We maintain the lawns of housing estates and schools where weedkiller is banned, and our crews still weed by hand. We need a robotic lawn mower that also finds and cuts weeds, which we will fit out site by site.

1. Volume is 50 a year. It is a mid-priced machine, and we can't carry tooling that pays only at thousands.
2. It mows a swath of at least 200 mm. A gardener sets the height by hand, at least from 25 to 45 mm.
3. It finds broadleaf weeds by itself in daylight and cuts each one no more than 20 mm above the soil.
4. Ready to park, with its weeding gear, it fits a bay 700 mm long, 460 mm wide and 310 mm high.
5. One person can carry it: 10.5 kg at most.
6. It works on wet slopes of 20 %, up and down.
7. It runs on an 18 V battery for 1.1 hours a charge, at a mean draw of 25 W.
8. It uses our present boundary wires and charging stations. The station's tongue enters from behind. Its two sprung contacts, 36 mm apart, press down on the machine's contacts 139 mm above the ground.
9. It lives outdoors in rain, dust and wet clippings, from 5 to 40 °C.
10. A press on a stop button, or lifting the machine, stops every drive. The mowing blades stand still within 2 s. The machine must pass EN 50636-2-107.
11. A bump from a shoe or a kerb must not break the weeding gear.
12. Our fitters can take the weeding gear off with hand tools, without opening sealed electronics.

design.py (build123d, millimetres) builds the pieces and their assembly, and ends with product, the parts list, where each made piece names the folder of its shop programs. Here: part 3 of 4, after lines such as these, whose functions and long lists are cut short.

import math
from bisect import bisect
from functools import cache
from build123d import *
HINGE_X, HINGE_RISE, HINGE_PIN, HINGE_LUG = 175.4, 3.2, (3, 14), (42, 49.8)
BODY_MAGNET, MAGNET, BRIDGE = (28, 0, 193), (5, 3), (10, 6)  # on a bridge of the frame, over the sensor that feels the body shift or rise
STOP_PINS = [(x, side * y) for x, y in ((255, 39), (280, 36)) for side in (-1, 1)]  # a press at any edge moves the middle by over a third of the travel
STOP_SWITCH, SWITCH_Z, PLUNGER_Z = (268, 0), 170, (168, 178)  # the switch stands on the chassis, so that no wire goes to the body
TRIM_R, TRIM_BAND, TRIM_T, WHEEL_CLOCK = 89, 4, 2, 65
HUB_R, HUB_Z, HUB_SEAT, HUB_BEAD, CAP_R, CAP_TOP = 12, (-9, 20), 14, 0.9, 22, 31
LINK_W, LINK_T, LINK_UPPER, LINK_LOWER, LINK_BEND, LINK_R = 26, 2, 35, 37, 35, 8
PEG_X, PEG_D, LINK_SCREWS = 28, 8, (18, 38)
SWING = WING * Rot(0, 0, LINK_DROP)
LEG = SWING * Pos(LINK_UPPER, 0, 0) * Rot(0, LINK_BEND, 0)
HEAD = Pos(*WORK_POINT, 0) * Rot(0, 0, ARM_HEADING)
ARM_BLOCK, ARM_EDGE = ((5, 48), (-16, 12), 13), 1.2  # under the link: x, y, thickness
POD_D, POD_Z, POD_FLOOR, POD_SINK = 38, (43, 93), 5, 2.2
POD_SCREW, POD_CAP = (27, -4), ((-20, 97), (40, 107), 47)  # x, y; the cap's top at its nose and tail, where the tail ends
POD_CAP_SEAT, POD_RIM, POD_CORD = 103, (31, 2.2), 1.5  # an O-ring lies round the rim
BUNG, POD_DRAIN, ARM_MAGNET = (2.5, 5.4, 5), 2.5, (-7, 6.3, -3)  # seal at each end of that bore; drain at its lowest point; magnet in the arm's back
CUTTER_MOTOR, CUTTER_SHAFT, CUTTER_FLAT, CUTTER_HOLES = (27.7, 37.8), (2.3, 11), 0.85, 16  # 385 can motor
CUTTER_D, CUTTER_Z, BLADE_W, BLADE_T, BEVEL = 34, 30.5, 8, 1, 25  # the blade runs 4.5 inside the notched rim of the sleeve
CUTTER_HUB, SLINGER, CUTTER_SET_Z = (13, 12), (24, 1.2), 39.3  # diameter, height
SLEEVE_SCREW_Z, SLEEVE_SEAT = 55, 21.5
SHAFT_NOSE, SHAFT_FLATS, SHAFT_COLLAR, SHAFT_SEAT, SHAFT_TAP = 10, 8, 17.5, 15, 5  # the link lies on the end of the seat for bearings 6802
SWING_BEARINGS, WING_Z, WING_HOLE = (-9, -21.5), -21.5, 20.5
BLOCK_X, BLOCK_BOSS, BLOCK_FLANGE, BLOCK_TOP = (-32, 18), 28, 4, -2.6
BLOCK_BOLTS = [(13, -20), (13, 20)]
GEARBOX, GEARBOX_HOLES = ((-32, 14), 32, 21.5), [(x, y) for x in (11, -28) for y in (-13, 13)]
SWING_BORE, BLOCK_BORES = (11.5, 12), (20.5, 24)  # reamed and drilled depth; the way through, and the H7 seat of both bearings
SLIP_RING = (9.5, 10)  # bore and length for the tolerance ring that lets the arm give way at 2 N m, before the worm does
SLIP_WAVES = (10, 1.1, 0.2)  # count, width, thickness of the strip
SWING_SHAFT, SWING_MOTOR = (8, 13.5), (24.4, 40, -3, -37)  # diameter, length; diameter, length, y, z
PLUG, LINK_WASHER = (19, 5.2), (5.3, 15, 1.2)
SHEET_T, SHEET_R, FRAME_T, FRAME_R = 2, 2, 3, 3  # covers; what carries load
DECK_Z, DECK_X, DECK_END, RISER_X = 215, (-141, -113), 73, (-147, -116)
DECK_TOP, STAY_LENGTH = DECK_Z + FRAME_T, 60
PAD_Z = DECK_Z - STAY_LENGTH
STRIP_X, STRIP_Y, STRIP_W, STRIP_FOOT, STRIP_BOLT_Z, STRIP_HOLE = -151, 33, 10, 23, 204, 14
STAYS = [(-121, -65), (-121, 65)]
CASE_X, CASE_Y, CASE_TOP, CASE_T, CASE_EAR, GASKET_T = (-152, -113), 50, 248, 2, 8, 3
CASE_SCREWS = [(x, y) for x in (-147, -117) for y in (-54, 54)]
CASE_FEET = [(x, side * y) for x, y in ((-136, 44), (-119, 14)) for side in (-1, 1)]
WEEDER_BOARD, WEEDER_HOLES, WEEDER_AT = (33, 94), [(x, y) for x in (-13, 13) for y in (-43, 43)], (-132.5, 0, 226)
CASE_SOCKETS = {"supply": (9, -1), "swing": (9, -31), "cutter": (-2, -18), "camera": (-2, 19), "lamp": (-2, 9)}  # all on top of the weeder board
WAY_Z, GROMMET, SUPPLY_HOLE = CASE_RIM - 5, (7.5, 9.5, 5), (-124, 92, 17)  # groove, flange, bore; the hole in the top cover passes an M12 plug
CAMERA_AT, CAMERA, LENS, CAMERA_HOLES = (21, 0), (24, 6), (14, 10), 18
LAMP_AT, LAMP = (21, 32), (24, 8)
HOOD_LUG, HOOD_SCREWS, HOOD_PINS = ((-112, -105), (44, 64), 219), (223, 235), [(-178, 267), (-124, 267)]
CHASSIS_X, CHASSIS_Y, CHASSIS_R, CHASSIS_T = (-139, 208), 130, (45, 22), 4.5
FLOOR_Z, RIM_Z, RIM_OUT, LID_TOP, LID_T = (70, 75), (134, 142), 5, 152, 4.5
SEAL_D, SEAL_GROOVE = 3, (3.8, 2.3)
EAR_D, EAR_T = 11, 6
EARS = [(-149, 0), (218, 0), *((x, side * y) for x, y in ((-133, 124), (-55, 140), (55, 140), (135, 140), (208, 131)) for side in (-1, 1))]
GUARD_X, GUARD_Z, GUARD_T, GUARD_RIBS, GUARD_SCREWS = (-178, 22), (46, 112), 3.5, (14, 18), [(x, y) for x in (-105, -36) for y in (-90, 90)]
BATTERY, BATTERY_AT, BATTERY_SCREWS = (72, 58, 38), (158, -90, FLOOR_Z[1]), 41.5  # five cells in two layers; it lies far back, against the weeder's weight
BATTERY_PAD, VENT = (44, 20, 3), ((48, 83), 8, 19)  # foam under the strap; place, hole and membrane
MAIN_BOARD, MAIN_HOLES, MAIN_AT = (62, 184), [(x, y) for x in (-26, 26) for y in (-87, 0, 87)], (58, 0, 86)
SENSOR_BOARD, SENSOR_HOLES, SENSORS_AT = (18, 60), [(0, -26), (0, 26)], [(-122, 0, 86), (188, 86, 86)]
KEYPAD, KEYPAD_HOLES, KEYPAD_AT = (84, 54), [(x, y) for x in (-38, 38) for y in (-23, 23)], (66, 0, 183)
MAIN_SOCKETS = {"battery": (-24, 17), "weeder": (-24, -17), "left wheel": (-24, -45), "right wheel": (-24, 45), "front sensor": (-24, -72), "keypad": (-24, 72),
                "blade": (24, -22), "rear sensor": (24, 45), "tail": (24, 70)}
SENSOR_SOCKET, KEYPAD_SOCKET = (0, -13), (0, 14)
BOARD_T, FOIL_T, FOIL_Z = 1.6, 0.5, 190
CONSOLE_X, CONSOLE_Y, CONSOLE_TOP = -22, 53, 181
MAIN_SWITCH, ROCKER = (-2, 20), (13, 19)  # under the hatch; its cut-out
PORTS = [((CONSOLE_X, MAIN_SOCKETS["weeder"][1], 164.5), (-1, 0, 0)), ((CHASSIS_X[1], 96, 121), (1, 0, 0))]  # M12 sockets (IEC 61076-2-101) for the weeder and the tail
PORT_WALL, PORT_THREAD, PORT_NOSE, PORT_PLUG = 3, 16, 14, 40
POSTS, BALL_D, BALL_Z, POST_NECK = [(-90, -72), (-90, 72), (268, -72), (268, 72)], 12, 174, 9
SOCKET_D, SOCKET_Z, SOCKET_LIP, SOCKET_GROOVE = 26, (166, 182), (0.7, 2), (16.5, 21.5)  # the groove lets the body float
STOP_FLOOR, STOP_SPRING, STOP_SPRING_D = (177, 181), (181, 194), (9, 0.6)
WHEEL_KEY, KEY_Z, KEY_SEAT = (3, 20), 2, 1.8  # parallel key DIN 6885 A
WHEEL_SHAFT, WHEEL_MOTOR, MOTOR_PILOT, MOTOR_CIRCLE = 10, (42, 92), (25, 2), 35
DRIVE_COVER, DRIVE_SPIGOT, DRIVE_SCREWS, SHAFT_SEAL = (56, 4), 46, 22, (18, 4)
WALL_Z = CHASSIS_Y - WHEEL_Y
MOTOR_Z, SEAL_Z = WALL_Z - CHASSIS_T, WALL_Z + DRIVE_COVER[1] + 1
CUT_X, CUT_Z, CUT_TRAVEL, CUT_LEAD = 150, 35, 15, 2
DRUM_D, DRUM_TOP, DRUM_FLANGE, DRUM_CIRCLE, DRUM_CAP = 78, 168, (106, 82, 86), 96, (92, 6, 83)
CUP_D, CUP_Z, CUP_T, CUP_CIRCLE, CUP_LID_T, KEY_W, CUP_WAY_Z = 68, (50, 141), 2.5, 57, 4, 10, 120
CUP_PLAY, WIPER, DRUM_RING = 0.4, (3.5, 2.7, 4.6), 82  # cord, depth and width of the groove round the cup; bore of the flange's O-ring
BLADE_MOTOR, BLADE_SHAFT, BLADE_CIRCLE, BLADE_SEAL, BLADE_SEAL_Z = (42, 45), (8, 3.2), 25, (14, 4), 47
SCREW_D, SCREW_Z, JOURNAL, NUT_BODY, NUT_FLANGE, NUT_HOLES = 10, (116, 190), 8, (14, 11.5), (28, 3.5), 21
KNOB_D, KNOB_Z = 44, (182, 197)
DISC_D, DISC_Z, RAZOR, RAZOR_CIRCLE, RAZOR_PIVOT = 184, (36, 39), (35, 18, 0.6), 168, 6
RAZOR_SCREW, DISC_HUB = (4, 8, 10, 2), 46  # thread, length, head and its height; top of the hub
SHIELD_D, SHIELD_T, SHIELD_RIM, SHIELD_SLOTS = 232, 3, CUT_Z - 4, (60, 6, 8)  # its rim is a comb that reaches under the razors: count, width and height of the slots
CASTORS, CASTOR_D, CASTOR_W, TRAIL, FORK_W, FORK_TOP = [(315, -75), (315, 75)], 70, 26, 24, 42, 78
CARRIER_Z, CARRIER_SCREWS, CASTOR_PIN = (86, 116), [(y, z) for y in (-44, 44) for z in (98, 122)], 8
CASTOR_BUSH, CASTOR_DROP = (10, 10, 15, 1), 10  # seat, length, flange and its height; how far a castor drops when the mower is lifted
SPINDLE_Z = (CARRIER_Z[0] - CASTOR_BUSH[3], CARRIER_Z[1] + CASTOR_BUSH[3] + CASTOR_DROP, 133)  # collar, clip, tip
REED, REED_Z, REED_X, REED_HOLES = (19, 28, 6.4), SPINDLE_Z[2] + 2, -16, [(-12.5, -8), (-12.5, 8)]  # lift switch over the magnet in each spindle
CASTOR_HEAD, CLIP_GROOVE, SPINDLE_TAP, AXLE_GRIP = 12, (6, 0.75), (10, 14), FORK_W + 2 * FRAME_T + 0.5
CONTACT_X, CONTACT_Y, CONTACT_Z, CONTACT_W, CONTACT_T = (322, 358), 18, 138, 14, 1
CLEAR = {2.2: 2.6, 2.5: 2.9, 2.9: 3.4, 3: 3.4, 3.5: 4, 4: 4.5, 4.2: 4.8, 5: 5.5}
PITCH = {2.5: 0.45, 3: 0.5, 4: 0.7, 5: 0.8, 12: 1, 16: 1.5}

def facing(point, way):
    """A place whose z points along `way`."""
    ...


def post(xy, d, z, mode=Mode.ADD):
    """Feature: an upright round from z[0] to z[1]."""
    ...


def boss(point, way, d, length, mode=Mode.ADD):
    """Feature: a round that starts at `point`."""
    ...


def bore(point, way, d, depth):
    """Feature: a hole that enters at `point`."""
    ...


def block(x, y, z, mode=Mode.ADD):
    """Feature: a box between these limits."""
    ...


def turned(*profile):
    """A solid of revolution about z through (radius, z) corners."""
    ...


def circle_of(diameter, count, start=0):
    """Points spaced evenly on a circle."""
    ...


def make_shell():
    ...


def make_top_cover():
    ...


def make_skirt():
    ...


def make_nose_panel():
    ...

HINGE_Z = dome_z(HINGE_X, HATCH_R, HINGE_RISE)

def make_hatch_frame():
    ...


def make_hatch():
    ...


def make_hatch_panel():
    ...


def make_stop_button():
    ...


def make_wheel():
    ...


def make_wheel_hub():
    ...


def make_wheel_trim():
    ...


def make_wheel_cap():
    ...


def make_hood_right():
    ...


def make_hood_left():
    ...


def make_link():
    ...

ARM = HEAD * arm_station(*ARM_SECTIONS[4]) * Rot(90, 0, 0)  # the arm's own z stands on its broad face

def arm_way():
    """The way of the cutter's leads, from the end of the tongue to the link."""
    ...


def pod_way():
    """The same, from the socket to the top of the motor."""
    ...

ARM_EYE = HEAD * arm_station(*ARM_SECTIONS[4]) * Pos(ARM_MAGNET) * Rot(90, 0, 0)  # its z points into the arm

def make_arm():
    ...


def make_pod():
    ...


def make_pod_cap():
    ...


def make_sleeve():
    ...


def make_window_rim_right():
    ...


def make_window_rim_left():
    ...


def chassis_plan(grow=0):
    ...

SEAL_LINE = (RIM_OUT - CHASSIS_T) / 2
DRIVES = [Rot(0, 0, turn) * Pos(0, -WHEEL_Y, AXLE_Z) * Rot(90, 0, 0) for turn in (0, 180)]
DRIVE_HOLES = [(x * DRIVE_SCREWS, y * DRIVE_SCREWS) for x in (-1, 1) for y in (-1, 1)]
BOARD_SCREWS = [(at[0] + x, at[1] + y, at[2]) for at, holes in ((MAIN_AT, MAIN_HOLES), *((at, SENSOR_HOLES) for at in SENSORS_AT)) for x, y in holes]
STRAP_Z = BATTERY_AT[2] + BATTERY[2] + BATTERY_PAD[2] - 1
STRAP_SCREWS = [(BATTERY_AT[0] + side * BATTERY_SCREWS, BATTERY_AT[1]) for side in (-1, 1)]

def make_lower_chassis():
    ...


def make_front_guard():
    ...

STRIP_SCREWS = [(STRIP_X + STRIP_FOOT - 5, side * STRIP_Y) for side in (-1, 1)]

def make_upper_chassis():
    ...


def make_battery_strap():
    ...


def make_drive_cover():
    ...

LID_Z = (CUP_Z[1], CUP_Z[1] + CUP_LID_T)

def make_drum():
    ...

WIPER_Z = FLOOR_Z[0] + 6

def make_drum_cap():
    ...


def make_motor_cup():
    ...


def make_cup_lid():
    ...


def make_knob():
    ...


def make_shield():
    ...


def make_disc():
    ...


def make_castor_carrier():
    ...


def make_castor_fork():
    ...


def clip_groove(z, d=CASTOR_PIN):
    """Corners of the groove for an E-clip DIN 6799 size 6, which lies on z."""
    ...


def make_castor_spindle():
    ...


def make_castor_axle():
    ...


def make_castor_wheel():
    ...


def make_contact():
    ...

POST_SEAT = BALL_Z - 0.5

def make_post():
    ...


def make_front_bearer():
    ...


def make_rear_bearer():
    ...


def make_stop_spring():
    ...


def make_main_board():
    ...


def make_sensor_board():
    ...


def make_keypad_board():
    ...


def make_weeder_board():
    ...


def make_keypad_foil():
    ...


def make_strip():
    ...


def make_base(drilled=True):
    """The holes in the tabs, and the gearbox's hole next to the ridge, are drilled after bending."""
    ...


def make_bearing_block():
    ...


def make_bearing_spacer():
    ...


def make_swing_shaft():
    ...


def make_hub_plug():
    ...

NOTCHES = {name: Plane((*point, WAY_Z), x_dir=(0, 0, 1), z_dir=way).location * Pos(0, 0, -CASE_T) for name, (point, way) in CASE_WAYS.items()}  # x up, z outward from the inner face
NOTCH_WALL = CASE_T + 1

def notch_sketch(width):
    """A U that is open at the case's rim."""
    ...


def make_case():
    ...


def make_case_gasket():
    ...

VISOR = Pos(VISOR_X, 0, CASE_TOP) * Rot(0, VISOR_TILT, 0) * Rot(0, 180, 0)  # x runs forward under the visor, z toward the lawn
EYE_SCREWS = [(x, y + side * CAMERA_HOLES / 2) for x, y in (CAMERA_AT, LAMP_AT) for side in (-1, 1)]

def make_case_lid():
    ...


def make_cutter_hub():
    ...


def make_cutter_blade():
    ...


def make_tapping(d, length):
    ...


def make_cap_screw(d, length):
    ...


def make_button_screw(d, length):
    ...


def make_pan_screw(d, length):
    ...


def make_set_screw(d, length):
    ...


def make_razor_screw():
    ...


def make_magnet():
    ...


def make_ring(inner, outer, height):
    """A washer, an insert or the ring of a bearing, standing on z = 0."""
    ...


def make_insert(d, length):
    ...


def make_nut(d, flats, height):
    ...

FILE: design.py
def make_clip():
    with BuildPart() as clip:
        with BuildSketch():
            Circle(6)
            Circle(3, mode=Mode.SUBTRACT)
            Polygon((0, -2.6), (2, -2.6), (7, -3), (7, 3), (2, 2.6), (0, 2.6), align=None, mode=Mode.SUBTRACT)
        extrude(amount=0.7)
    return clip.part


def make_o_ring(bore_d, cord):
    with BuildPart() as ring:
        Torus((bore_d + cord) / 2, cord / 2)
    return ring.part


def make_dowel(d, length):
    return turned((0, 0), (d / 2 - 0.3, 0), (d / 2, 0.3), (d / 2, length - 0.3), (d / 2 - 0.3, length), (0, length))


def make_port():
    with BuildPart() as port:
        post((0, 0), PORT_THREAD, (-9, 0))
        add(make_nut(6, 19, 3.5))
        post((0, 0), 15, (0, PORT_NOSE))
        bore((0, 0, PORT_NOSE), (0, 0, -1), 12, 8)
    return port.part


def make_port_plug():
    return turned((0, -7), (6, -7), (6, 0), (7.5, 0), (7.5, 12), (6.5, 12), (6.5, PORT_PLUG - 8), (4.5, PORT_PLUG), (0, PORT_PLUG))


def make_main_switch():
    (width, length), wall = ROCKER, 4
    with BuildPart() as switch:
        Box(width, length, 18, align=(Align.CENTER, Align.CENTER, Align.MAX))
        with BuildSketch():
            RectangleRounded(width + 3, length + 3, 1.5)
        extrude(amount=2)
        with BuildSketch(Plane.YZ):  # the rocker tips inside its boot
            Polygon((-7, 2), (7, 2), (7, 6), (0, 3.8), (-7, 3.2), align=None)
        extrude(amount=width / 2 - 1.5, both=True)
        with BuildSketch(Plane.YZ):  # catches
            Polygon(*((side * (length / 2 + out), z) for side, out, z in ((1, 0.6, -wall - 0.1), (-1, 0.6, -wall - 0.1), (-1, 0, -wall - 5), (1, 0, -wall - 5))), align=None)
        extrude(amount=3, both=True)
    return switch.part


def make_lift_switch():
    with BuildPart() as switch:
        block((REED_X, REED_X + REED[0]), (-REED[1] / 2, REED[1] / 2), (0, REED[2]))
        for x, y in REED_HOLES:
            bore((x, y, 0), (0, 0, 1), CLEAR[2.9], REED[2])
    return switch.part


def make_castor_bush():
    seat, length, flange, height = CASTOR_BUSH
    r, outer = CASTOR_PIN / 2, seat / 2 + 0.02
    return turned((r, -height), (flange / 2, -height), (flange / 2, 0), (outer, 0), (outer, length - height), (r, length - height))


def make_grommet():
    groove, flange, hole = GROMMET
    with BuildPart() as grommet:
        extrude(notch_sketch(groove), amount=NOTCH_WALL, dir=(0, 0, 1))
        for z in (-1.3, NOTCH_WALL):
            extrude(Pos(0, 0, z) * notch_sketch(flange), amount=1.3, dir=(0, 0, 1))
        bore((0, 0, -2), (0, 0, 1), hole, NOTCH_WALL + 4)
    return grommet.part


def make_chassis_seal():
    path = chassis_plan(SEAL_LINE).face().outer_wire()
    with BuildPart() as seal:
        with BuildSketch(Plane(path @ 0, z_dir=path % 0)):
            Circle(SEAL_D / 2)
        sweep(path=path)
    return seal.part


def make_shaft_seal(shaft, outer, width):
    r, rim = shaft / 2, outer / 2 + 0.12  # its rubber coat is moulded oversize
    return turned((r + 0.6, 0), (rim, 0), (rim, width), (r + 0.6, width), (r, width / 2))


def make_socket():
    with BuildPart() as socket:
        add(turned((POST_NECK / 2 + 1.5, SOCKET_Z[0]), (SOCKET_D / 2, SOCKET_Z[0]), (SOCKET_D / 2, SOCKET_Z[1]), (0, SOCKET_Z[1]), (0, BALL_Z), (POST_NECK / 2 + 0.7, BALL_Z), (POST_NECK / 2 + 0.7, SOCKET_Z[0] + 2)))
        with Locations((0, 0, BALL_Z)):
            Sphere(BALL_D / 2, mode=Mode.SUBTRACT)
        add(Pos(0, 0, SOCKET_Z[0]) * make_ring(*SOCKET_GROOVE, SOCKET_Z[1] - SOCKET_Z[0] - 2.5), mode=Mode.SUBTRACT)
    return socket.part


def make_stay():
    with BuildPart() as stay:
        with BuildSketch():
            RegularPolygon(3.5, 6, major_radius=False)
        extrude(amount=STAY_LENGTH)
        post((0, 0), 4, (-6, 0))
        bore((0, 0, STAY_LENGTH), (0, 0, -1), 4, 10)
    return stay.part


def make_battery():
    with BuildPart() as pack:
        with BuildSketch():
            RectangleRounded(*BATTERY[:2], 4)
        extrude(amount=BATTERY[2])
        chamfer(pack.faces().sort_by(Axis.Z)[0].edges(), 1)
        block((4 - BATTERY[0] / 2, 20 - BATTERY[0] / 2), (16, 26), (BATTERY[2], BATTERY[2] + 4))  # socket
    return pack.part


def make_wheel_motor():
    (d, length), r = WHEEL_MOTOR, WHEEL_MOTOR[0] / 2
    with BuildPart() as motor:  # pilot, gearbox, motor and the cap over its Hall sensors
        add(turned((0, 2), (MOTOR_PILOT[0] / 2, 2), (MOTOR_PILOT[0] / 2, 0), (r, 0), (r, -40), (r - 1, -40), (r - 1, -42), (r, -42), (r, 10 - length), (r - 2, 10 - length), (r - 2, -length), (0, -length)))
        bore((0, 0, MOTOR_PILOT[1]), (0, 0, -1), WHEEL_SHAFT + 0.06, 24)
        for x, y in circle_of(MOTOR_CIRCLE, 4):
            bore((x, y, 0), (0, 0, -1), 4, 11)
    return motor.part


def output_shaft(d, flat, inside, plain, length, thread=None):
    """A motor's shaft along z; z = 0 is the motor's face."""
    with BuildPart() as shaft:
        add(turned((0, -inside), (d / 2, -inside), (d / 2, length - 0.4), (d / 2 - 0.4, length), (0, length)))
        block((-d, d), (flat, d), (plain, length), Mode.SUBTRACT)
        if thread:
            bore((0, 0, length), (0, 0, -1), thread, 12)
    return shaft.part


KEY_PLACE = Pos(0, WHEEL_SHAFT / 2 - KEY_SEAT, KEY_Z) * Rot(-90, 0, 0)


def make_wheel_key():
    width, length = WHEEL_KEY
    with BuildPart() as key:
        with BuildSketch():
            SlotOverall(length, width, rotation=90)
        extrude(amount=width)
    return key.part


def make_wheel_shaft():
    r, length = WHEEL_SHAFT / 2 - 0.01, HUB_SEAT - MOTOR_Z
    with BuildPart() as shaft:
        add(turned((0, -21.9), (r, -21.9), (r, length - 0.4), (r - 0.4, length), (0, length)))
        add(Pos(0, 0, -MOTOR_Z) * KEY_PLACE * make_wheel_key(), mode=Mode.SUBTRACT)
        bore((0, 0, length), (0, 0, -1), 4, 12)
    return shaft.part


def make_battery_pad():
    with BuildPart() as pad:
        Box(*BATTERY_PAD, align=(Align.CENTER, Align.CENTER, Align.MAX))
    return pad.part


def make_vent():
    return turned((0, 0), (VENT[2] / 2, 0), (VENT[2] / 2, 0.3), (0, 0.3))


def can_motor(d, length, pilot, shaft, holes, thread):
    """A motor that lies under its face at z = 0."""
    with BuildPart() as motor:
        add(turned((0, 2), (pilot / 2, 2), (pilot / 2, 0), (d / 2 - 0.8, 0), (d / 2, -0.8), (d / 2, 3 - length), (d / 2 - 1.5, 3 - length), (d / 2 - 1.5, -length), (0, -length)))
        bore((0, 0, 2), (0, 0, -1), shaft + 0.06, length - 4)
        for x, y in holes:
            bore((x, y, 0), (0, 0, -1), thread, 2 * thread + 1)
    return motor.part


def make_blade_motor():
    return can_motor(*BLADE_MOTOR, 16, BLADE_SHAFT[0], circle_of(BLADE_CIRCLE, 4, 45), 3)


def make_blade_shaft():
    return output_shaft(*BLADE_SHAFT, BLADE_MOTOR[1] - 6.1, CUP_Z[0] + 3.5 - DISC_HUB, CUP_Z[0] + 4 - DISC_Z[1], 4)


def make_cutter_motor():
    return can_motor(*CUTTER_MOTOR, 10, CUTTER_SHAFT[0], circle_of(CUTTER_HOLES, 2), 2.5)


def make_cutter_shaft():
    return output_shaft(CUTTER_SHAFT[0] - 0.01, CUTTER_FLAT, CUTTER_MOTOR[1] - 6.1, 6, CUTTER_SHAFT[1])


def make_swing_motor():
    ((x0, x1), width, height), (d, length, y, z), face = GEARBOX, SWING_MOTOR, WING_Z - FRAME_T
    with BuildPart() as motor:  # worm gearbox, can motor and encoder
        with BuildSketch():
            with Locations(((x0 + x1) / 2, 0)):
                RectangleRounded(x1 - x0, width, 3)
        extrude(amount=-height)
        boss((x0, y, z - face), (-1, 0, 0), d, length - 9)
        boss((x0, y, z - face), (-1, 0, 0), d - 3, length)
        bore((0, 0, 0), (0, 0, -1), SWING_SHAFT[0] + 0.05, height - 3)
        for x, y in GEARBOX_HOLES:
            bore((x, y, 0), (0, 0, -1), 3, 8)
    return motor.part


def make_swing_output():
    r, length, inside = SWING_SHAFT[0] / 2, SWING_SHAFT[1], GEARBOX[2] - 3.1
    return turned((0, -inside), (r, -inside), (r, length - 0.6), (r - 0.3, length), (0, length))


CLIP_Z = DRUM_TOP + DRUM_CAP[1] + 1.6


def make_height_screw():
    r, shoulder = JOURNAL / 2, DRUM_TOP - 0.2
    with BuildPart() as spindle:
        add(turned((0, SCREW_Z[0]), (SCREW_D / 2 - 1, SCREW_Z[0]), (SCREW_D / 2, SCREW_Z[0] + 1), (SCREW_D / 2, shoulder), (r, shoulder), *clip_groove(CLIP_Z, JOURNAL), (r, SCREW_Z[1] - 0.4), (r - 0.4, SCREW_Z[1]), (0, SCREW_Z[1])))
        block((-r, r), (r - 1, r), (KNOB_Z[0] + 2, SCREW_Z[1]), Mode.SUBTRACT)
        bore((0, 0, SCREW_Z[1]), (0, 0, -1), 4, 10)
    return spindle.part


def make_height_nut():
    with BuildPart() as nut:
        post((0, 0), NUT_BODY[0], (-NUT_BODY[1], 0))
        post((0, 0), NUT_FLANGE[0], (0, NUT_FLANGE[1]))
        post((0, 0), SCREW_D + 0.1, (-20, 20), Mode.SUBTRACT)
        for x, y in circle_of(NUT_HOLES, 2, 90):
            bore((x, y, 0), (0, 0, 1), CLEAR[2.9], 5)
    return nut.part

def make_razor():
    length, width, thick = RAZOR
    with BuildPart() as razor:
        with BuildSketch(Plane.YZ.offset(-width / 2)):
            Polygon((-width / 2, 0), (width / 2, 0), (width / 2 - 1.6, thick), (1.6 - width / 2, thick), align=None)
        extrude(amount=length)
        bore((0, 0, 0), (0, 0, 1), RAZOR_PIVOT + 0.3, thick)
    return razor.part


def make_tolerance_ring():
    """A split ring of waved spring strip, squeezed between shaft and bore."""
    inner, outer, (waves, width, strip) = SWING_SHAFT[0] / 2 - 0.02, SLIP_RING[0] / 2 + 0.02, SLIP_WAVES
    with BuildPart() as ring:
        with BuildSketch():
            Circle(outer)
            Circle(inner, mode=Mode.SUBTRACT)
            for radius, start in ((outer, 0), (inner, 180 / waves)):
                with PolarLocations(radius, waves, start):
                    Rectangle(2 * (outer - inner - strip), width, mode=Mode.SUBTRACT)
            Rectangle(2 * outer, width / 2, align=(Align.MIN, Align.CENTER), mode=Mode.SUBTRACT)
        extrude(amount=SLIP_RING[1])
    return ring.part


def make_stop_switch():
    return turned((0, -20), (5, -20), (6, -12), (6, -4.6), (6.5, -4.1), (6, -4.1), (6, 0), (7.5, 0), (7.5, 2), (3.05, 2), (3.05, -8), (0, -8))


def make_stop_plunger():
    return make_dowel(6, PLUNGER_Z[1] - PLUNGER_Z[0])


def make_camera():
    (size, thick), (d, length) = CAMERA, LENS
    with BuildPart() as camera:
        with BuildSketch():
            RectangleRounded(size, size, 2)
        extrude(amount=thick)
        post((0, 0), d, (thick, thick + length))  # lens in an M12 x 0.5 holder
        bore((0, 0, thick + length), (0, 0, -1), d - 5, 1)
        for y in (-CAMERA_HOLES / 2, CAMERA_HOLES / 2):
            bore((0, y, 0), (0, 0, 1), 2.5, 5.5)
    return camera.part


def make_lamp():
    d, height = LAMP
    with BuildPart() as lamp:
        add(turned((0, 0), (d / 2, 0), (d / 2, height - 2), (d / 2 - 5, height), (0, height)))
        for y in (-CAMERA_HOLES / 2, CAMERA_HOLES / 2):
            bore((0, y, 0), (0, 0, 1), 2.5, 5.5)
    return lamp.part


# ---- Where things stand
FLIP = Rot(0, 180, 0)
WHEELS = [drive * Rot(0, 0, WHEEL_CLOCK) for drive in DRIVES]
CUT = Pos(CUT_X, 0, 0)
BLADE_FACE, CUTTER_FACE = CUT * Pos(0, 0, CUP_Z[0] + 4) * FLIP, HEAD * Pos(0, 0, POD_Z[0] + POD_FLOOR) * FLIP
RAZORS = [CUT * Rot(0, 0, angle) * Pos(RAZOR_CIRCLE / 2, 0, CUT_Z) for angle in (0, 120, 240)]
SWIVELS = [Pos(*point, 0) for point in CASTORS]
CASTOR_BUSHES = [swivel * end for swivel in SWIVELS for end in (Pos(0, 0, CARRIER_Z[0]), Pos(0, 0, CARRIER_Z[1]) * FLIP)]
CASTOR_AXLES = [swivel * Pos(TRAIL, 0, CASTOR_D / 2) * Rot(-90, 0, 0) for swivel in SWIVELS]
SWING_FACE = SWING * Pos(0, 0, WING_Z - FRAME_T)
BUNGS = [LEG * facing((ARM_BLOCK[0][0], -9, -9), (1, 0, 0)), HEAD * facing(pod_way()[2] + (pod_way()[1] - pod_way()[2]) * 0.18, pod_way()[1] - pod_way()[2])]
HOOD_BOLTS = [facing((HOOD_LUG[0][0], y, z), (1, 0, 0)) for x, y in CASE_SCREWS[2:] for z in HOOD_SCREWS]
SIDES = ("left", "right")


def around(place, points, z):
    return [place * Pos(x, y, z) for x, y in points]


def each(name, count, start=1):
    return [f"{name}-{k}" for k in range(start, start + count)]


def xyz(v):
    return [round(c, 4) + 0.0 for c in getattr(v, "position", Vector(v) if isinstance(v, tuple) else v)]


def put(copies, way=None, travel=30):
    step = {"put": copies if isinstance(copies, list) else [copies]}
    return step if way is None else {**step, "from": xyz(way), "travel": travel}


def group(name, *steps_of_it):
    return {"group": name, "steps": list(steps_of_it)}


def made(name, material, finish):
    return name, {"folder": name.lower().replace(" ", "_"), "material": material, "finish": finish}


def unit(name, bought, grams, material, finish, *threads):
    """A bought part; each thread is (diameter, from, to), and a male one has a negative diameter."""
    listed = [{"male": d < 0, "d": abs(d), "pitch": PITCH[abs(d)], "from": xyz(a), "to": xyz(b)} for d, a, b in threads]
    return name, {"bought": bought, "grams": grams, "material": material, "finish": finish, **({"threads": listed} if listed else {})}


def holes(d, points, z, depth):
    return [(d, (x, y, z), (x, y, z + depth)) for x, y in points]


def run(body, d, *corners):
    """Points of a cable that follows these corners, and rounds them with 3.6 diameters."""
    points = [Vector(xyz(p)) for p in corners]
    ways = [(b - a).normalized() for a, b in zip(points, points[1:])]
    marks = [(points[0], ways[0])]
    for corner, a, b in zip(points[1:], ways, ways[1:]):
        reach = 3.6 * d * math.tan(math.radians(a.get_angle(b) / 2))
        marks += [(corner - a * reach, a), (corner + b * reach, b)]
    marks.append((points[-1], ways[-1]))
    return [[body, xyz(p), xyz(way)] for (p, way), (before, _) in zip(marks, [(Vector(0, 0, -99), None), *marks]) if (p - before).length > 0.5]


def cable(d, *runs, finish="black rubber"):
    return {"d": d, "finish": finish, "through": [point for body, *corners in runs for point in run(body, d, *corners)]}


def plug(name, z=MAIN_AT[2] + BOARD_T):
    """A point over a socket of the main board."""
    x, y = MAIN_SOCKETS[name]
    return MAIN_AT[0] + x, y, z


if __name__ == "__main__":
    wheel, trim, wheel_cap, drive_cover = make_wheel(), make_wheel_trim(), make_wheel_cap(), make_drive_cover()
    wheel_motor, wheel_shaft, pillar, socket, razor = make_wheel_motor(), make_wheel_shaft(), make_post(), make_socket(), make_razor()
    fork, spindle, axle, castor_wheel, contact, strip = make_castor_fork(), make_castor_spindle(), make_castor_axle(), make_castor_wheel(), make_contact(), make_strip()
    sensor_board, stop_spring, stay, key, clip = make_sensor_board(), make_stop_spring(), make_stay(), make_wheel_key(), make_clip()
    wheel_hub, port, port_plug, magnet, grommet, razor_screw = make_wheel_hub(), make_port(), make_port_plug(), make_magnet(), make_grommet(), make_razor_screw()
    origin = Location()
    assembly = Compound(children=[
        origin * make_lower_chassis(),  # Lower chassis-1
        origin * make_upper_chassis(),  # Upper chassis-1
        Pos(0, 0, RIM_Z[1] - SEAL_GROOVE[1] / 2) * make_chassis_seal(),  # Chassis seal-1
        *[place * make_tapping(3.5, 16) for place in around(origin, EARS, RIM_Z[1] + EAR_T)],  # Chassis screw
        Pos(*VENT[0], LID_TOP) * make_vent(),  # Vent-1
        *[facing(*at) * port for at in PORTS],  # Port
        *[facing(*at) * Pos(0, 0, -PORT_WALL - 3) * make_nut(PORT_THREAD, 19, 3) for at in PORTS],  # Port nut
        *[facing(*at) * Pos(0, 0, PORT_NOSE) * port_plug for at in PORTS],  # Port plug
        Pos(*MAIN_SWITCH, CONSOLE_TOP) * make_main_switch(),  # Main switch-1
        origin * make_front_guard(),  # Front guard-1
        *[place * FLIP * make_tapping(3.5, 13) for place in around(origin, GUARD_SCREWS, FLOOR_Z[0] - GUARD_T)],  # Guard screw
        Pos(BATTERY_AT) * make_battery(),  # Battery-1
        Pos(*BATTERY_AT[:2], STRAP_Z) * make_battery_strap(),  # Battery strap-1
        Pos(*BATTERY_AT[:2], STRAP_Z) * make_battery_pad(),  # Battery pad-1
        *[place * make_tapping(3.5, 9.5) for place in around(origin, STRAP_SCREWS, STRAP_Z + SHEET_T)],  # Strap screw
        Pos(MAIN_AT) * make_main_board(),  # Main board-1
        *[Pos(at) * sensor_board for at in SENSORS_AT],  # Sensor board
        *[Pos(x, y, z + BOARD_T) * make_tapping(2.9, 9.5) for x, y, z in BOARD_SCREWS],  # Board screw
        Pos(KEYPAD_AT) * make_keypad_board(),  # Keypad board-1
        *[place * make_tapping(2.9, 9.5) for place in around(Pos(KEYPAD_AT), KEYPAD_HOLES, BOARD_T)],  # Keypad screw
        Pos(KEYPAD_AT[0], 0, FOIL_Z) * make_keypad_foil(),  # Keypad foil-1

        *[drive * Pos(0, 0, MOTOR_Z) * wheel_motor for drive in DRIVES],  # Wheel motor
        *[place * Pos(0, 0, MOTOR_Z) * wheel_shaft for place in WHEELS],  # Wheel shaft
        *[place * KEY_PLACE * key for place in WHEELS],  # Wheel key
        *[drive * drive_cover for drive in DRIVES],  # Drive cover
        *[drive * Pos(0, 0, WALL_Z + 0.75) * make_o_ring(49, 2) for drive in DRIVES],  # Drive cover ring
        *[drive * Pos(0, 0, SEAL_Z) * make_shaft_seal(WHEEL_SHAFT, *SHAFT_SEAL) for drive in DRIVES],  # Shaft seal
        *[place * make_ring(4.3, 9, 0.8) for drive in DRIVES for place in around(drive, circle_of(MOTOR_CIRCLE, 4), WALL_Z + DRIVE_COVER[1])],  # Sealing washer
        *[place * make_cap_screw(4, 16) for drive in DRIVES for place in around(drive, circle_of(MOTOR_CIRCLE, 4), WALL_Z + DRIVE_COVER[1] + 0.8)],  # Wheel motor screw
        *[place * make_tapping(3.5, 13) for drive in DRIVES for place in around(drive, DRIVE_HOLES, WALL_Z + DRIVE_COVER[1])],  # Drive cover screw
        *[place * wheel for place in WHEELS],  # Wheel
        *[place * wheel_hub for place in WHEELS],  # Wheel hub
        *[place * trim for place in WHEELS],  # Wheel trim
        *[place * Pos(0, 0, HUB_Z[1]) * make_ring(4.3, 12, 1) for place in WHEELS],  # Wheel washer
        *[place * Pos(0, 0, HUB_Z[1] + 1) * make_cap_screw(4, 16) for place in WHEELS],  # Wheel screw
        *[place * wheel_cap for place in WHEELS],  # Wheel cap

        CUT * make_drum(),  # Drum-1
        CUT * Pos(0, 0, DRUM_FLANGE[1] - 0.75) * make_o_ring(DRUM_RING, 2),  # Drum ring-1
        CUT * Pos(0, 0, WIPER_Z) * make_o_ring(CUP_D - 1, WIPER[0]),  # Wiper ring-1
        *[place * make_tapping(3.5, 13) for place in around(CUT, circle_of(DRUM_CIRCLE, 4, 45), DRUM_FLANGE[2])],  # Drum screw
        CUT * make_drum_cap(),  # Drum cap-1
        *[place * make_tapping(2.9, 13) for place in around(CUT, circle_of(DRUM_CAP[2], 3), DRUM_TOP + DRUM_CAP[1] - 3)],  # Drum cap screw
        CUT * make_height_screw(),  # Height screw-1
        CUT * Pos(0, 0, DRUM_TOP + DRUM_CAP[1]) * make_ring(8.4, 16, 1.6),  # Height washer-1
        CUT * Pos(0, 0, CLIP_Z) * clip,  # Height clip-1
        CUT * Pos(0, 0, CONSOLE_TOP) * make_o_ring(JOURNAL, 2),  # Height ring-1
        CUT * make_knob(),  # Knob-1
        CUT * Pos(0, 0, SCREW_Z[1] + 3) * make_button_screw(4, 10),  # Knob screw-1
        CUT * Pos(0, 0, LID_Z[1]) * make_height_nut(),  # Height nut-1
        *[place * make_tapping(2.9, 13) for place in around(CUT, circle_of(NUT_HOLES, 2, 90), LID_Z[1] + NUT_FLANGE[1])],  # Nut screw
        CUT * make_cup_lid(),  # Cup lid-1
        *[place * make_tapping(2.9, 13) for place in around(CUT, circle_of(CUP_CIRCLE, 3), LID_Z[1])],  # Cup lid screw
        CUT * make_motor_cup(),  # Motor cup-1
        BLADE_FACE * Pos(0, 0, 0.75) * make_o_ring(33, 2),  # Blade motor ring-1
        BLADE_FACE * make_blade_motor(),  # Blade motor-1
        BLADE_FACE * make_blade_shaft(),  # Blade shaft-1
        CUT * Pos(0, 0, BLADE_SEAL_Z) * make_shaft_seal(BLADE_SHAFT[0], *BLADE_SEAL),  # Blade seal-1
        *[place * FLIP * make_ring(3.2, 7, 0.5) for place in around(CUT, circle_of(BLADE_CIRCLE, 4, 45), CUP_Z[0])],  # Blade motor washer
        *[place * FLIP * make_cap_screw(3, 10) for place in around(CUT, circle_of(BLADE_CIRCLE, 4, 45), CUP_Z[0] - 0.5)],  # Blade motor screw
        CUT * make_shield(),  # Shield-1
        *[place * FLIP * make_tapping(2.9, 13) for place in around(CUT, circle_of(CUP_CIRCLE, 3), CUP_Z[0] - SHIELD_T)],  # Shield screw
        CUT * make_disc(),  # Disc-1
        CUT * Pos(0, 0, DISC_Z[0]) * FLIP * make_button_screw(4, 12),  # Disc screw-1
        *[place * Pos(0, 0, DISC_Z[0] - CUT_Z) * FLIP * make_insert(*RAZOR_SCREW[:2]) for place in RAZORS],  # Razor insert
        *[place * Pos(0, 0, 0.2) * razor for place in RAZORS],  # Razor
        *[place * FLIP * razor_screw for place in RAZORS],  # Razor screw

        origin * make_castor_carrier(),  # Castor carrier-1
        *[facing((CHASSIS_X[1] + 5, y, z), (1, 0, 0)) * make_tapping(4.2, 16) for y, z in CARRIER_SCREWS],  # Carrier screw
        *[place * make_castor_bush() for place in CASTOR_BUSHES],  # Castor bush
        *[place * spindle for place in SWIVELS],  # Castor spindle
        *[place * Pos(0, 0, SPINDLE_Z[1]) * Rot(0, 0, 180) * clip for place in SWIVELS],  # Spindle clip
        *[place * Pos(0, 0, SPINDLE_Z[2] - MAGNET[1]) * magnet for place in SWIVELS],  # Spindle magnet
        *[place * Pos(0, 0, REED_Z) * make_lift_switch() for place in SWIVELS],  # Lift switch
        *[place * make_tapping(2.9, 13) for swivel in SWIVELS for place in around(swivel, REED_HOLES, REED_Z + REED[2])],  # Lift switch screw
        *[place * fork for place in SWIVELS],  # Castor fork
        *[place * Pos(0, 0, FORK_TOP - FRAME_T) * FLIP * make_button_screw(5, 10) for place in SWIVELS],  # Fork screw
        *[place * castor_wheel for place in CASTOR_AXLES],  # Castor wheel
        *[place * Pos(0, 0, -FORK_W / 2 - FRAME_T) * axle for place in CASTOR_AXLES],  # Castor axle
        *[place * Pos(0, 0, AXLE_GRIP - FORK_W / 2 - FRAME_T) * clip for place in CASTOR_AXLES],  # Axle clip
        *[Pos(CONTACT_X[0], side * CONTACT_Y, CONTACT_Z) * contact for side in (-1, 1)],  # Contact
        *[Pos(CONTACT_X[0] + 6, side * CONTACT_Y, CONTACT_Z + CONTACT_T) * make_tapping(2.9, 9.5) for side in (-1, 1)],  # Contact screw

        *[place * pillar for place in around(origin, POSTS, 0)],  # Post
        *[place * make_tapping(3.5, 32) for place in around(origin, POSTS, POST_SEAT)],  # Post screw
        *[place * socket for place in around(origin, POSTS, 0)],  # Socket
        origin * make_shell(),  # Shell-1
        origin * make_top_cover(),  # Top cover-1
        origin * make_skirt(),  # Skirt-1
        origin * make_nose_panel(),  # Nose panel-1
        origin * make_window_rim_left(),  # Window rim left-1
        origin * make_window_rim_right(),  # Window rim right-1
        origin * make_front_bearer(),  # Front bearer-1
        origin * make_rear_bearer(),  # Rear bearer-1
        origin * make_hatch_frame(),  # Hatch frame-1
        Pos(BODY_MAGNET) * magnet,  # Body magnet-1
        origin * make_hatch(),  # Hatch-1
        origin * make_hatch_panel(),  # Hatch panel-1
        *[facing((HINGE_X, side * HINGE_LUG[0], HINGE_Z), (0, side, 0)) * make_dowel(*HINGE_PIN) for side in (-1, 1)],  # Hinge pin
        origin * make_stop_button(),  # Stop button-1
        *[place * stop_spring for place in around(origin, STOP_PINS, STOP_SPRING[0])],  # Stop spring
        *[place * FLIP * make_ring(3.2, 9, 0.8) for place in around(origin, STOP_PINS, STOP_FLOOR[0])],  # Stop washer
        *[place * FLIP * make_tapping(2.9, 9.5) for place in around(origin, STOP_PINS, STOP_FLOOR[0] - 0.8)],  # Stop screw
        Pos(*STOP_SWITCH, SWITCH_Z) * make_stop_switch(),  # Stop switch-1
        Pos(*STOP_SWITCH, PLUNGER_Z[0]) * make_stop_plunger(),  # Stop plunger-1

        *[Pos(STRIP_X, side * STRIP_Y, PAD_Z) * strip for side in (-1, 1)],  # Strip
        *[place * make_tapping(3.5, 13) for place in around(origin, STRIP_SCREWS, PAD_Z + FRAME_T)],  # Strip screw
        *[place * make_insert(4, 6) for place in around(origin, STAYS, PAD_Z)],  # Stay insert
        *[place * stay for place in around(origin, STAYS, PAD_Z)],  # Stay
        origin * make_base(),  # Base-1
        *[facing((STRIP_X, side * STRIP_Y, STRIP_BOLT_Z), (-1, 0, 0)) * make_pan_screw(3, 6) for side in (-1, 1)],  # Tab screw
        *[place * make_button_screw(4, 8) for place in around(origin, STAYS, DECK_TOP)],  # Stay screw
        origin * make_case(),  # Case-1
        *[place * grommet for place in NOTCHES.values()],  # Case grommet
        *[place * make_insert(3, 5) for place in (*(foot * FLIP for foot in around(origin, CASE_FEET, DECK_TOP)), *HOOD_BOLTS)],  # Case insert
        *[place * FLIP * make_pan_screw(3, 8) for place in around(origin, CASE_FEET, DECK_Z)],  # Case screw
        Pos(WEEDER_AT) * make_weeder_board(),  # Weeder board-1
        *[place * make_tapping(2.2, 6.5) for place in around(Pos(WEEDER_AT), WEEDER_HOLES, BOARD_T)],  # Weeder board screw
        Pos(0, 0, CASE_TOP - GASKET_T) * make_case_gasket(),  # Case gasket-1
        origin * make_case_lid(),  # Case lid-1
        *[place * make_tapping(2.9, 9.5) for place in around(origin, CASE_SCREWS, CASE_TOP + SHEET_T)],  # Lid screw
        VISOR * Pos(*CAMERA_AT, 0) * make_camera(),  # Camera-1
        VISOR * Pos(*LAMP_AT, 0) * make_lamp(),  # Lamp-1
        *[place * FLIP * make_pan_screw(2.5, 6) for place in around(VISOR, EYE_SCREWS, -SHEET_T)],  # Camera screw
        origin * make_hood_left(),  # Hood left-1
        origin * make_hood_right(),  # Hood right-1
        *[facing((x, -HINGE_PIN[1] / 2, z), (0, 1, 0)) * make_dowel(*HINGE_PIN) for x, z in HOOD_PINS],  # Hood pin
        *[place * Pos(0, 0, HOOD_LUG[0][1] - HOOD_LUG[0][0]) * make_pan_screw(3, 12) for place in HOOD_BOLTS],  # Hood screw

        SWING_FACE * make_swing_motor(),  # Swing motor-1
        SWING_FACE * make_swing_output(),  # Swing output-1
        SWING * make_bearing_block(),  # Bearing block-1
        *[place * make_pan_screw(3, 12) for place in around(SWING, GEARBOX_HOLES, WING_Z + BLOCK_FLANGE)],  # Gearbox screw
        *[place * make_pan_screw(3, 12) for place in around(SWING, BLOCK_BOLTS, WING_Z + BLOCK_FLANGE)],  # Block bolt
        *[place * FLIP * make_nut(3, 5.5, 4) for place in around(SWING_FACE, BLOCK_BOLTS, 0)],  # Block nut
        SWING * Pos(0, 0, SWING_BEARINGS[0]) * make_ring(18.3, BLOCK_BORES[1], 5),  # Front outer ring-1
        SWING * Pos(0, 0, SWING_BEARINGS[0]) * make_ring(SHAFT_SEAT, 17.9, 5),  # Front inner ring-1
        SWING * Pos(0, 0, SWING_BEARINGS[1]) * make_ring(18.3, BLOCK_BORES[1], 5),  # Rear outer ring-1
        SWING * Pos(0, 0, SWING_BEARINGS[1]) * make_ring(SHAFT_SEAT, 17.9, 5),  # Rear inner ring-1
        SWING * Pos(0, 0, SWING_BEARINGS[1] + 5) * make_bearing_spacer(),  # Bearing spacer-1
        SWING * make_swing_shaft(),  # Swing shaft-1
        SWING * Pos(0, 0, SWING_BEARINGS[1] + 0.3) * make_tolerance_ring(),  # Tolerance ring-1
        SWING * make_link(),  # Link-1
        SWING * make_ring(*LINK_WASHER),  # Link washer-1
        SWING * Pos(0, 0, LINK_WASHER[2]) * make_button_screw(SHAFT_TAP, 8),  # Hub screw-1
        SWING * make_hub_plug(),  # Hub plug-1
        ARM * make_arm(),  # Arm-1
        ARM_EYE * magnet,  # Arm magnet-1
        *[place * make_ring(*BUNG) for place in BUNGS],  # Lead seal
        *[LEG * Pos(x, 0, -LINK_T) * make_insert(3, 5) for x in LINK_SCREWS],  # Arm insert
        *[LEG * Pos(x, 0, 0) * make_pan_screw(3, 8) for x in LINK_SCREWS],  # Link screw
        HEAD * make_pod(),  # Pod-1
        HEAD * Pos(0, 0, POD_Z[1] + POD_RIM[1] / 2) * make_o_ring(POD_RIM[0], POD_CORD),  # Pod ring-1
        HEAD * make_pod_cap(),  # Pod cap-1
        HEAD * Pos(*POD_SCREW, POD_CAP_SEAT) * make_tapping(2.9, 19),  # Pod cap screw-1
        HEAD * make_sleeve(),  # Sleeve-1
        HEAD * facing((0, POD_D / 2 - 0.2, SLEEVE_SCREW_Z), (0, 1, 0)) * make_insert(3, 4),  # Pod insert-1
        HEAD * facing((0, SLEEVE_SEAT, SLEEVE_SCREW_Z), (0, 1, 0)) * make_button_screw(3, 6),  # Sleeve screw-1
        CUTTER_FACE * make_cutter_motor(),  # Cutter motor-1
        CUTTER_FACE * make_cutter_shaft(),  # Cutter shaft-1
        *[place * FLIP * make_pan_screw(2.5, 6) for place in around(HEAD, circle_of(CUTTER_HOLES, 2), POD_Z[0] + POD_SINK)],  # Cutter motor screw
        HEAD * Pos(0, 0, CUTTER_Z) * make_cutter_hub(),  # Cutter hub-1
        HEAD * facing((0, CUTTER_FLAT + 5, CUTTER_SET_Z), (0, 1, 0)) * make_set_screw(3, 5),  # Cutter set screw-1
        HEAD * Pos(0, 0, CUTTER_Z) * make_cutter_blade(),  # Cutter blade-1
        HEAD * Pos(0, 0, CUTTER_Z) * FLIP * make_button_screw(3, 5),  # Blade screw-1
    ])

    GREY, BLACK, TURQUOISE, SLATE, CARBON = "#55585c plastic", "#1c1d1f plastic", "#27b4cc plastic", "#3c4450 plastic", "#2c2d30 plastic"
    STEEL, ALUMINIUM = "stainless steel 304", "aluminium 6061-T6"
    WHEEL_DRIVE = "geared brushless motor 42 mm, 18 V 25 W, 75:1, with Hall sensors and keyed shaft"
    BLADE_DRIVE = "brushless motor 42 mm, 18 V 35 W, 2500 rpm, Hall sensors"
    SWING_DRIVE = "worm-geared DC motor 12 V 6 W, 500:1, self-locking, with Hall encoder and hardened 8 mm shaft"
    CUTTER_DRIVE = "DC motor size 385, 12 V 17 W in short duty, 8000 rpm, closed can with sealed ball bearings"
    LEAD_SCREW, STOP_UNIT = "lead screw Tr10x2 with machined end and flanged nut", "sealed snap-in plunger switch, normally closed, opens within 0.8 mm, 6 mm travel, 24 V 1 A"
    STANDARD = {  # every machine screw is set with medium thread lock, which is not listed
        "TAPPING 2.2x6.5": ["Weeder board screw"],
        "TAPPING 2.9x9.5": ["Board screw", "Keypad screw", "Contact screw", "Stop screw", "Lid screw"],
        "TAPPING 2.9x13": ["Drum cap screw", "Nut screw", "Cup lid screw", "Shield screw", "Lift switch screw"],
        "TAPPING 2.9x19": ["Pod cap screw"],
        "TAPPING 3.5x9.5": ["Strap screw"],
        "TAPPING 3.5x13": ["Drive cover screw", "Drum screw", "Guard screw", "Strip screw"],
        "TAPPING 3.5x16": ["Chassis screw"], "TAPPING 3.5x32": ["Post screw"], "TAPPING 4.2x16": ["Carrier screw"],
        "ISO4762 M3x10": ["Blade motor screw"], "ISO4762 M4x16": ["Wheel motor screw", "Wheel screw"],
        "ISO7380 M3x5": ["Blade screw"], "ISO7380 M3x6": ["Sleeve screw"], "ISO7380 M4x8": ["Stay screw"], "ISO7380 M4x10": ["Knob screw"], "ISO7380 M4x12": ["Disc screw"], "ISO7380 M5x8": ["Hub screw"], "ISO7380 M5x10": ["Fork screw"],
        "ISO7045 M2.5x6": ["Camera screw", "Cutter motor screw"], "ISO7045 M3x6": ["Tab screw"], "ISO7045 M3x8": ["Link screw", "Case screw"], "ISO7045 M3x12": ["Gearbox screw", "Block bolt", "Hood screw"],
        "ISO4026 M3x5": ["Cutter set screw"], "ISO10511 M3": ["Block nut"], "MAGNET 5x3": ["Spindle magnet", "Body magnet", "Arm magnet"],
        "NYLON M3": ["Blade motor washer"], "NYLON M4": ["Sealing washer"], "ISO7089 M8": ["Height washer"], "ISO2338 3x14": ["Hinge pin", "Hood pin"],
        "DIN6799 6": ["Height clip", "Spindle clip", "Axle clip"], "INSERT M3x4": ["Pod insert"], "INSERT M3x5": ["Arm insert", "Case insert"], "INSERT M4x6": ["Stay insert"], "INSERT M4x8": ["Razor insert"],
        "ORING 49x2": ["Drive cover ring"], "ORING 82x2": ["Drum ring"], "ORING 31x1.5": ["Pod ring"], "ORING 67x3.5": ["Wiper ring"], "ORING 33x2": ["Blade motor ring"], "ORING 8x2": ["Height ring"]}
    pieces = dict([
        made("Shell", "ASA", "#4a4c4e plastic"), made("Top cover", "ASA", "#a09ea0 plastic"), made("Skirt", "ASA", "#2a2c2d plastic"), made("Nose panel", "ASA", "#2a2c2d plastic"),
        *(made(name, "PA12", "#4a4c4e plastic") for name in ("Window rim left", "Window rim right")),
        *(made(name, "PA12", TURQUOISE) for name in ("Hatch frame", "Wheel trim")),
        *(made(name, "PA12", SLATE) for name in ("Hatch", "Hatch panel")),
        *(made(name, "PA12", "#e8552f plastic") for name in ("Stop button", "Knob")),
        *(made(name, "PA12", BLACK) for name in ("Wheel", "Wheel cap", "Castor wheel", "Shield", "Disc", "Post", "Front guard", "Front bearer", "Rear bearer")),
        *(made(name, "PA12", GREY) for name in ("Lower chassis", "Upper chassis", "Drive cover", "Drum", "Drum cap", "Motor cup", "Cup lid", "Castor carrier")),
        *(made(name, "PETG", "#3f8cf5 plastic") for name in ("Hood left", "Hood right")),
        *(made(name, "PETG", CARBON) for name in ("Arm", "Pod", "Pod cap", "Hub plug", "Case")), made("Sleeve", "PETG", "#3548e0 plastic"),
        *(made(name, STEEL, STEEL) for name in ("Base", "Strip", "Battery strap", "Castor fork")), made("Link", "stainless spring steel 301", STEEL),
        *(made(name, "stainless steel 303", STEEL) for name in ("Swing shaft", "Castor spindle", "Castor axle")),
        *(made(name, ALUMINIUM, "aluminium") for name in ("Bearing block", "Bearing spacer", "Cutter hub", "Wheel hub")), made("Case lid", "aluminium 5052-H32", "aluminium"),
        made("Cutter blade", "stainless steel 420", STEEL), made("Contact", "phosphor bronze", "nickel"), made("Stop spring", STEEL, STEEL),
        made("Case gasket", "foam", "black rubber"), made("Keypad foil", "PET", "#d8d8d8 plastic"),
        *(made(name, "FR4", "green") for name in ("Main board", "Sensor board", "Keypad board", "Weeder board")),
        *((name, {"bought": size}) for size, names in STANDARD.items() for name in names),
        unit("Battery", "lithium-ion pack 18 V 2.1 Ah with protection circuit and thermistor", 290, "ABS", "#2f6f9f plastic"),
        unit("Wheel motor", WHEEL_DRIVE, 620, "steel", "zinc steel", *holes(4, circle_of(MOTOR_CIRCLE, 4), 0, -11)),
        unit("Wheel shaft", WHEEL_DRIVE, 35, "steel", STEEL, *holes(4, [(0, 0)], HUB_SEAT - MOTOR_Z, -12)),
        unit("Wheel key", "parallel key DIN 6885 A 3 x 3 x 20", 1.4, STEEL, STEEL),
        unit("Razor screw", "hardened, zinc-plated mower blade screw M4 x 8 with a shoulder 6 x 1 and a locking patch", 2, "steel", "zinc steel", (-4, (0, 0, -1), (0, 0, -9))),
        unit("Main switch", "sealed snap-in rocker switch, IP65, 24 V 10 A", 7, "PA6", BLACK),
        unit("Lift switch", "sealed reed switch in a flat housing, 24 V 0.5 A, closes within 5 mm of its magnet and opens beyond 9", 6, "PA6", BLACK),
        unit("Port", "M12 flange socket, 5 poles, A-coded, 4 A, IP67, with seal and lead", 16, "brass C360", "nickel", (-PORT_THREAD, (0, 0, 0), (0, 0, -9)), *holes(12, [(0, 0)], PORT_NOSE, -8)),
        unit("Port nut", "lock nut M16 x 1.5", 3, "brass C360", "nickel", *holes(PORT_THREAD, [(0, 0)], 0, 3)),
        unit("Port plug", "M12 plug, 5 poles, A-coded, 4 A, IP67, moulded on its lead", 14, "PA6", BLACK, (-12, (0, 0, 0), (0, 0, -7))),
        unit("Tolerance ring", "stainless tolerance ring 8 x 9.5 x 10, split, of waved spring strip, slips at 2 N m", 0.7, "stainless spring steel 301", STEEL),
        unit("Lead seal", "silicone cable seal for a lead of 2.5 in a bore of 5", 0.1, "silicone", "black rubber"),
        unit("Battery pad", "self-adhesive EPDM foam tape 20 x 3", 0.8, "foam", "black rubber"), unit("Vent", "self-adhesive vent 19 mm, ePTFE membrane on a PET carrier, passes air and sound", 0.1, "PET", "white plastic"),
        unit("Blade motor", BLADE_DRIVE, 290, "steel", "zinc steel", *holes(3, circle_of(BLADE_CIRCLE, 4, 45), 0, -7)),
        unit("Blade shaft", BLADE_DRIVE, 20, "steel", STEEL, *holes(4, [(0, 0)], CUP_Z[0] + 4 - DISC_Z[1], -12)),
        unit("Swing motor", SWING_DRIVE, 160, "zinc", "zinc steel", *holes(3, GEARBOX_HOLES, 0, -8)), unit("Swing output", SWING_DRIVE, 7, "steel", STEEL),
        unit("Cutter motor", CUTTER_DRIVE, 68, "steel", "zinc steel", *holes(2.5, circle_of(CUTTER_HOLES, 2), 0, -6)), unit("Cutter shaft", CUTTER_DRIVE, 1.5, "steel", STEEL),
        unit("Height screw", LEAD_SCREW, 36, STEEL, STEEL, *holes(4, [(0, 0)], SCREW_Z[1], -10)), unit("Height nut", LEAD_SCREW, 4, "acetal (POM)", "white plastic"),
        unit("Stop switch", STOP_UNIT, 5, "PA6", BLACK), unit("Stop plunger", STOP_UNIT, 1, "acetal (POM)", "red plastic"),
        unit("Camera", "sealed USB camera module 5 V 0.8 W, JPEG 320 x 240 at 15 frames a second, 90 degree M12 lens", 12, "ABS", BLACK, *holes(2.5, [(0, side * CAMERA_HOLES / 2) for side in (-1, 1)], 0, 5.5)),
        unit("Lamp", "sealed LED lamp module 12 V 2 W", 8, "aluminium", "white plastic", *holes(2.5, [(0, side * CAMERA_HOLES / 2) for side in (-1, 1)], 0, 5.5)),
        unit("Razor", "robotic mower blade 35 x 18 x 0.6, hardened", 3, "stainless steel 420", STEEL),
        unit("Stay", "hexagon standoff M4 x 60, male-female", 19, STEEL, STEEL, (-4, (0, 0, 0), (0, 0, -6)), *holes(4, [(0, 0)], STAY_LENGTH, -10)),
        *(unit(f"{where} {ring} ring", "sealed ball bearing 6802-2RS", share * 7, "bearing steel 100Cr6", "steel") for where in ("Front", "Rear") for ring, share in (("outer", 0.75), ("inner", 0.25))),
        unit("Castor bush", "flanged plastic plain bearing 8 x 10 x 10", 0.5, "acetal (POM)", "#d8d8d8 plastic"),
        unit("Link washer", "wide washer ISO 7093 M5", 1.5, STEEL, STEEL), unit("Wheel washer", "wide washer ISO 7093 M4", 1, STEEL, STEEL), unit("Stop washer", "wide washer ISO 7093 M3", 0.4, STEEL, STEEL),

        unit("Chassis seal", "EPDM sealing cord 3 mm, 50 Shore A, joined to a ring", 10, "rubber EPDM", "black rubber"),
        unit("Shaft seal", "NBR radial shaft seal 10 x 18 x 4", 1.5, "rubber NBR", "black rubber"), unit("Blade seal", "NBR radial shaft seal 8 x 14 x 4", 1, "rubber NBR", "black rubber"),
        unit("Socket", "EPDM rubber ball socket 12 x 26", 6, "rubber EPDM", "black rubber"),
        unit("Case grommet", "slit EPDM U-grommet for a notch of 7.5 in a wall of 3", 0.4, "rubber EPDM", "black rubber")])

    UP, DOWN, FRONT, REAR = (0, 0, 1), (0, 0, -1), (-1, 0, 0), (1, 0, 0)
    LEFT, RIGHT = OUTWARD = (0, -1, 0), (0, 1, 0)
    pair = list(enumerate(zip(SIDES, OUTWARD), 1))
    leg_up, visor_down, head_side = Plane(LEG).z_dir, Plane(VISOR).z_dir, Plane(HEAD).y_dir
    swing_rings = [[f"{end} outer ring-1", f"{end} inner ring-1"] for end in ("Front", "Rear")]
    in_case = lambda name, z=WEEDER_AT[2] + BOARD_T: (WEEDER_AT[0] + CASE_SOCKETS[name][0], CASE_SOCKETS[name][1], z)
    past_notch = lambda name, out: NOTCHES[name] * Pos(0, 0, out)
    at_port = lambda k, out: facing(*PORTS[k]) * Pos(0, 0, out)
    tail_end = lambda y, z, out=0: Vector(PORTS[1][0]) + Vector(PORT_NOSE + PORT_PLUG + out, y, z)
    on_battery = lambda x, rise=0: (BATTERY_AT[0] - BATTERY[0] / 2 + x, BATTERY_AT[1] + 21, BATTERY_AT[2] + BATTERY[2] + 4 + rise)
    under_switch = lambda side, drop=0: (MAIN_SWITCH[0], MAIN_SWITCH[1] + 4 * side, CONSOLE_TOP - 18 - drop)
    in_arm, in_pod = arm_way()[::-1], [HEAD * Pos(p) for p in pod_way()]
    sensor = lambda k, z: (SENSORS_AT[k][0] + SENSOR_SOCKET[0], SENSORS_AT[k][1] + SENSOR_SOCKET[1], z)
    on_board, keypad = MAIN_AT[2] + BOARD_T, (KEYPAD_AT[0] + KEYPAD_SOCKET[0], KEYPAD_SOCKET[1])

    product = {
        "name": "Lawn weeding robot mower",
        "yearly": 50,
        "pieces": pieces,
        "bodies": {
            "frame": ["Lower chassis-1"],
            **{f"{side} wheel": [f"{name}-{k}" for name in ("Wheel shaft", "Wheel key", "Wheel hub", "Wheel", "Wheel trim", "Wheel washer", "Wheel screw", "Wheel cap")] for k, (side, out) in pair},
            **{f"{side} castor": [f"{name}-{k}" for name in ("Castor spindle", "Spindle magnet", "Spindle clip", "Castor fork", "Fork screw", "Castor axle", "Axle clip")] for k, (side, out) in pair},
            **{f"{side} castor wheel": [f"Castor wheel-{k}"] for k, (side, out) in pair},
            "knob": ["Height screw-1", "Height clip-1", "Knob-1", "Knob screw-1"],
            "cup": ["Motor cup-1", "Cup lid-1", "Height nut-1", "Blade motor-1", "Blade motor ring-1", "Blade seal-1", "Shield-1",
                    *each("Nut screw", 2), *each("Cup lid screw", 3), *each("Blade motor washer", 4), *each("Blade motor screw", 4), *each("Shield screw", 3)],
            "disc": ["Blade shaft-1", "Disc-1", "Disc screw-1", *each("Razor insert", 3), *each("Razor screw", 3)],
            **{f"razor {k}": [f"Razor-{k}"] for k in (1, 2, 3)},
            "hatch": ["Hatch-1", *each("Hinge pin", 2)],
            "stop button": ["Stop button-1", *each("Stop washer", 4), *each("Stop screw", 4)],
            "plunger": ["Stop plunger-1"],
            "arm": ["Swing output-1", "Swing shaft-1", "Front inner ring-1", "Rear inner ring-1", "Tolerance ring-1", "Link-1", "Link washer-1", "Hub screw-1", "Hub plug-1", "Arm-1", *each("Arm insert", 2),
                    *each("Link screw", 2), "Arm magnet-1", *each("Lead seal", 2), "Pod-1", "Pod ring-1", "Pod insert-1", "Pod cap-1", "Pod cap screw-1", "Sleeve-1", "Sleeve screw-1", "Cutter motor-1", *each("Cutter motor screw", 2)],
            "cutter": ["Cutter shaft-1", "Cutter hub-1", "Cutter set screw-1", "Cutter blade-1", "Blade screw-1"]},
        "joins": [
            *([f"{name}-1", "Shell-1", "glue"] for name in ("Top cover", "Skirt", "Nose panel", "Window rim left", "Window rim right")),
            *([f"{name}-1", "Top cover-1", "glue"] for name in ("Front bearer", "Rear bearer", "Hatch frame")),
            ["Hatch panel-1", "Hatch frame-1", "glue"], ["Keypad foil-1", "Upper chassis-1", "glue"], ["Case gasket-1", "Case lid-1", "glue"],
            ["Hood left-1", "Hood right-1", "glue"], ["Pod-1", "Arm-1", "glue"], ["Arm magnet-1", "Arm-1", "glue"], ["Body magnet-1", "Hatch frame-1", "glue"],
            ["Hub plug-1", "Link-1", "glue"], ["Battery pad-1", "Battery strap-1", "glue"], ["Vent-1", "Upper chassis-1", "glue"],  # these are self-adhesive, like foil and gasket, and peel off
            *([f"Socket-{k}", f"{end} bearer-1", "snap"] for k, end in enumerate(("Front", "Front", "Rear", "Rear"), 1)),
            *([f"Socket-{k}", f"Post-{k}", "snap"] for k in (1, 2, 3, 4)), ["Stop switch-1", "Castor carrier-1", "snap"], ["Main switch-1", "Upper chassis-1", "snap"],
            ["Pod insert-1", "Pod-1", "press"],  # all brass inserts are knurled and melted in
            *([insert, "Case-1", "press"] for insert in each("Case insert", 8)), *([insert, "Disc-1", "press"] for insert in each("Razor insert", 3)),
            *([bush, "Castor carrier-1", "press"] for bush in each("Castor bush", 4)),
            ["Blade seal-1", "Motor cup-1", "press"], ["Lead seal-1", "Arm-1", "press"], ["Lead seal-2", "Pod-1", "press"],
            ["Tolerance ring-1", "Swing shaft-1", "press"], ["Tolerance ring-1", "Swing output-1", "press"],
            *(join for k in (1, 2) for join in (
                [f"Wheel trim-{k}", f"Wheel-{k}", "glue"], [f"Wheel cap-{k}", f"Wheel-{k}", "snap"], [f"Shaft seal-{k}", f"Drive cover-{k}", "press"], [f"Hinge pin-{k}", "Hatch-1", "glue"],
                [f"Wheel hub-{k}", f"Wheel-{k}", "glue"], [f"Spindle magnet-{k}", f"Castor spindle-{k}", "glue"], [f"Hood pin-{k}", "Hood left-1", "glue"],
                [f"Stay insert-{k}", "Upper chassis-1", "press"], [f"Arm insert-{k}", "Arm-1", "press"])),
            *([inner, "Swing shaft-1", "press"] for outer, inner in swing_rings)],
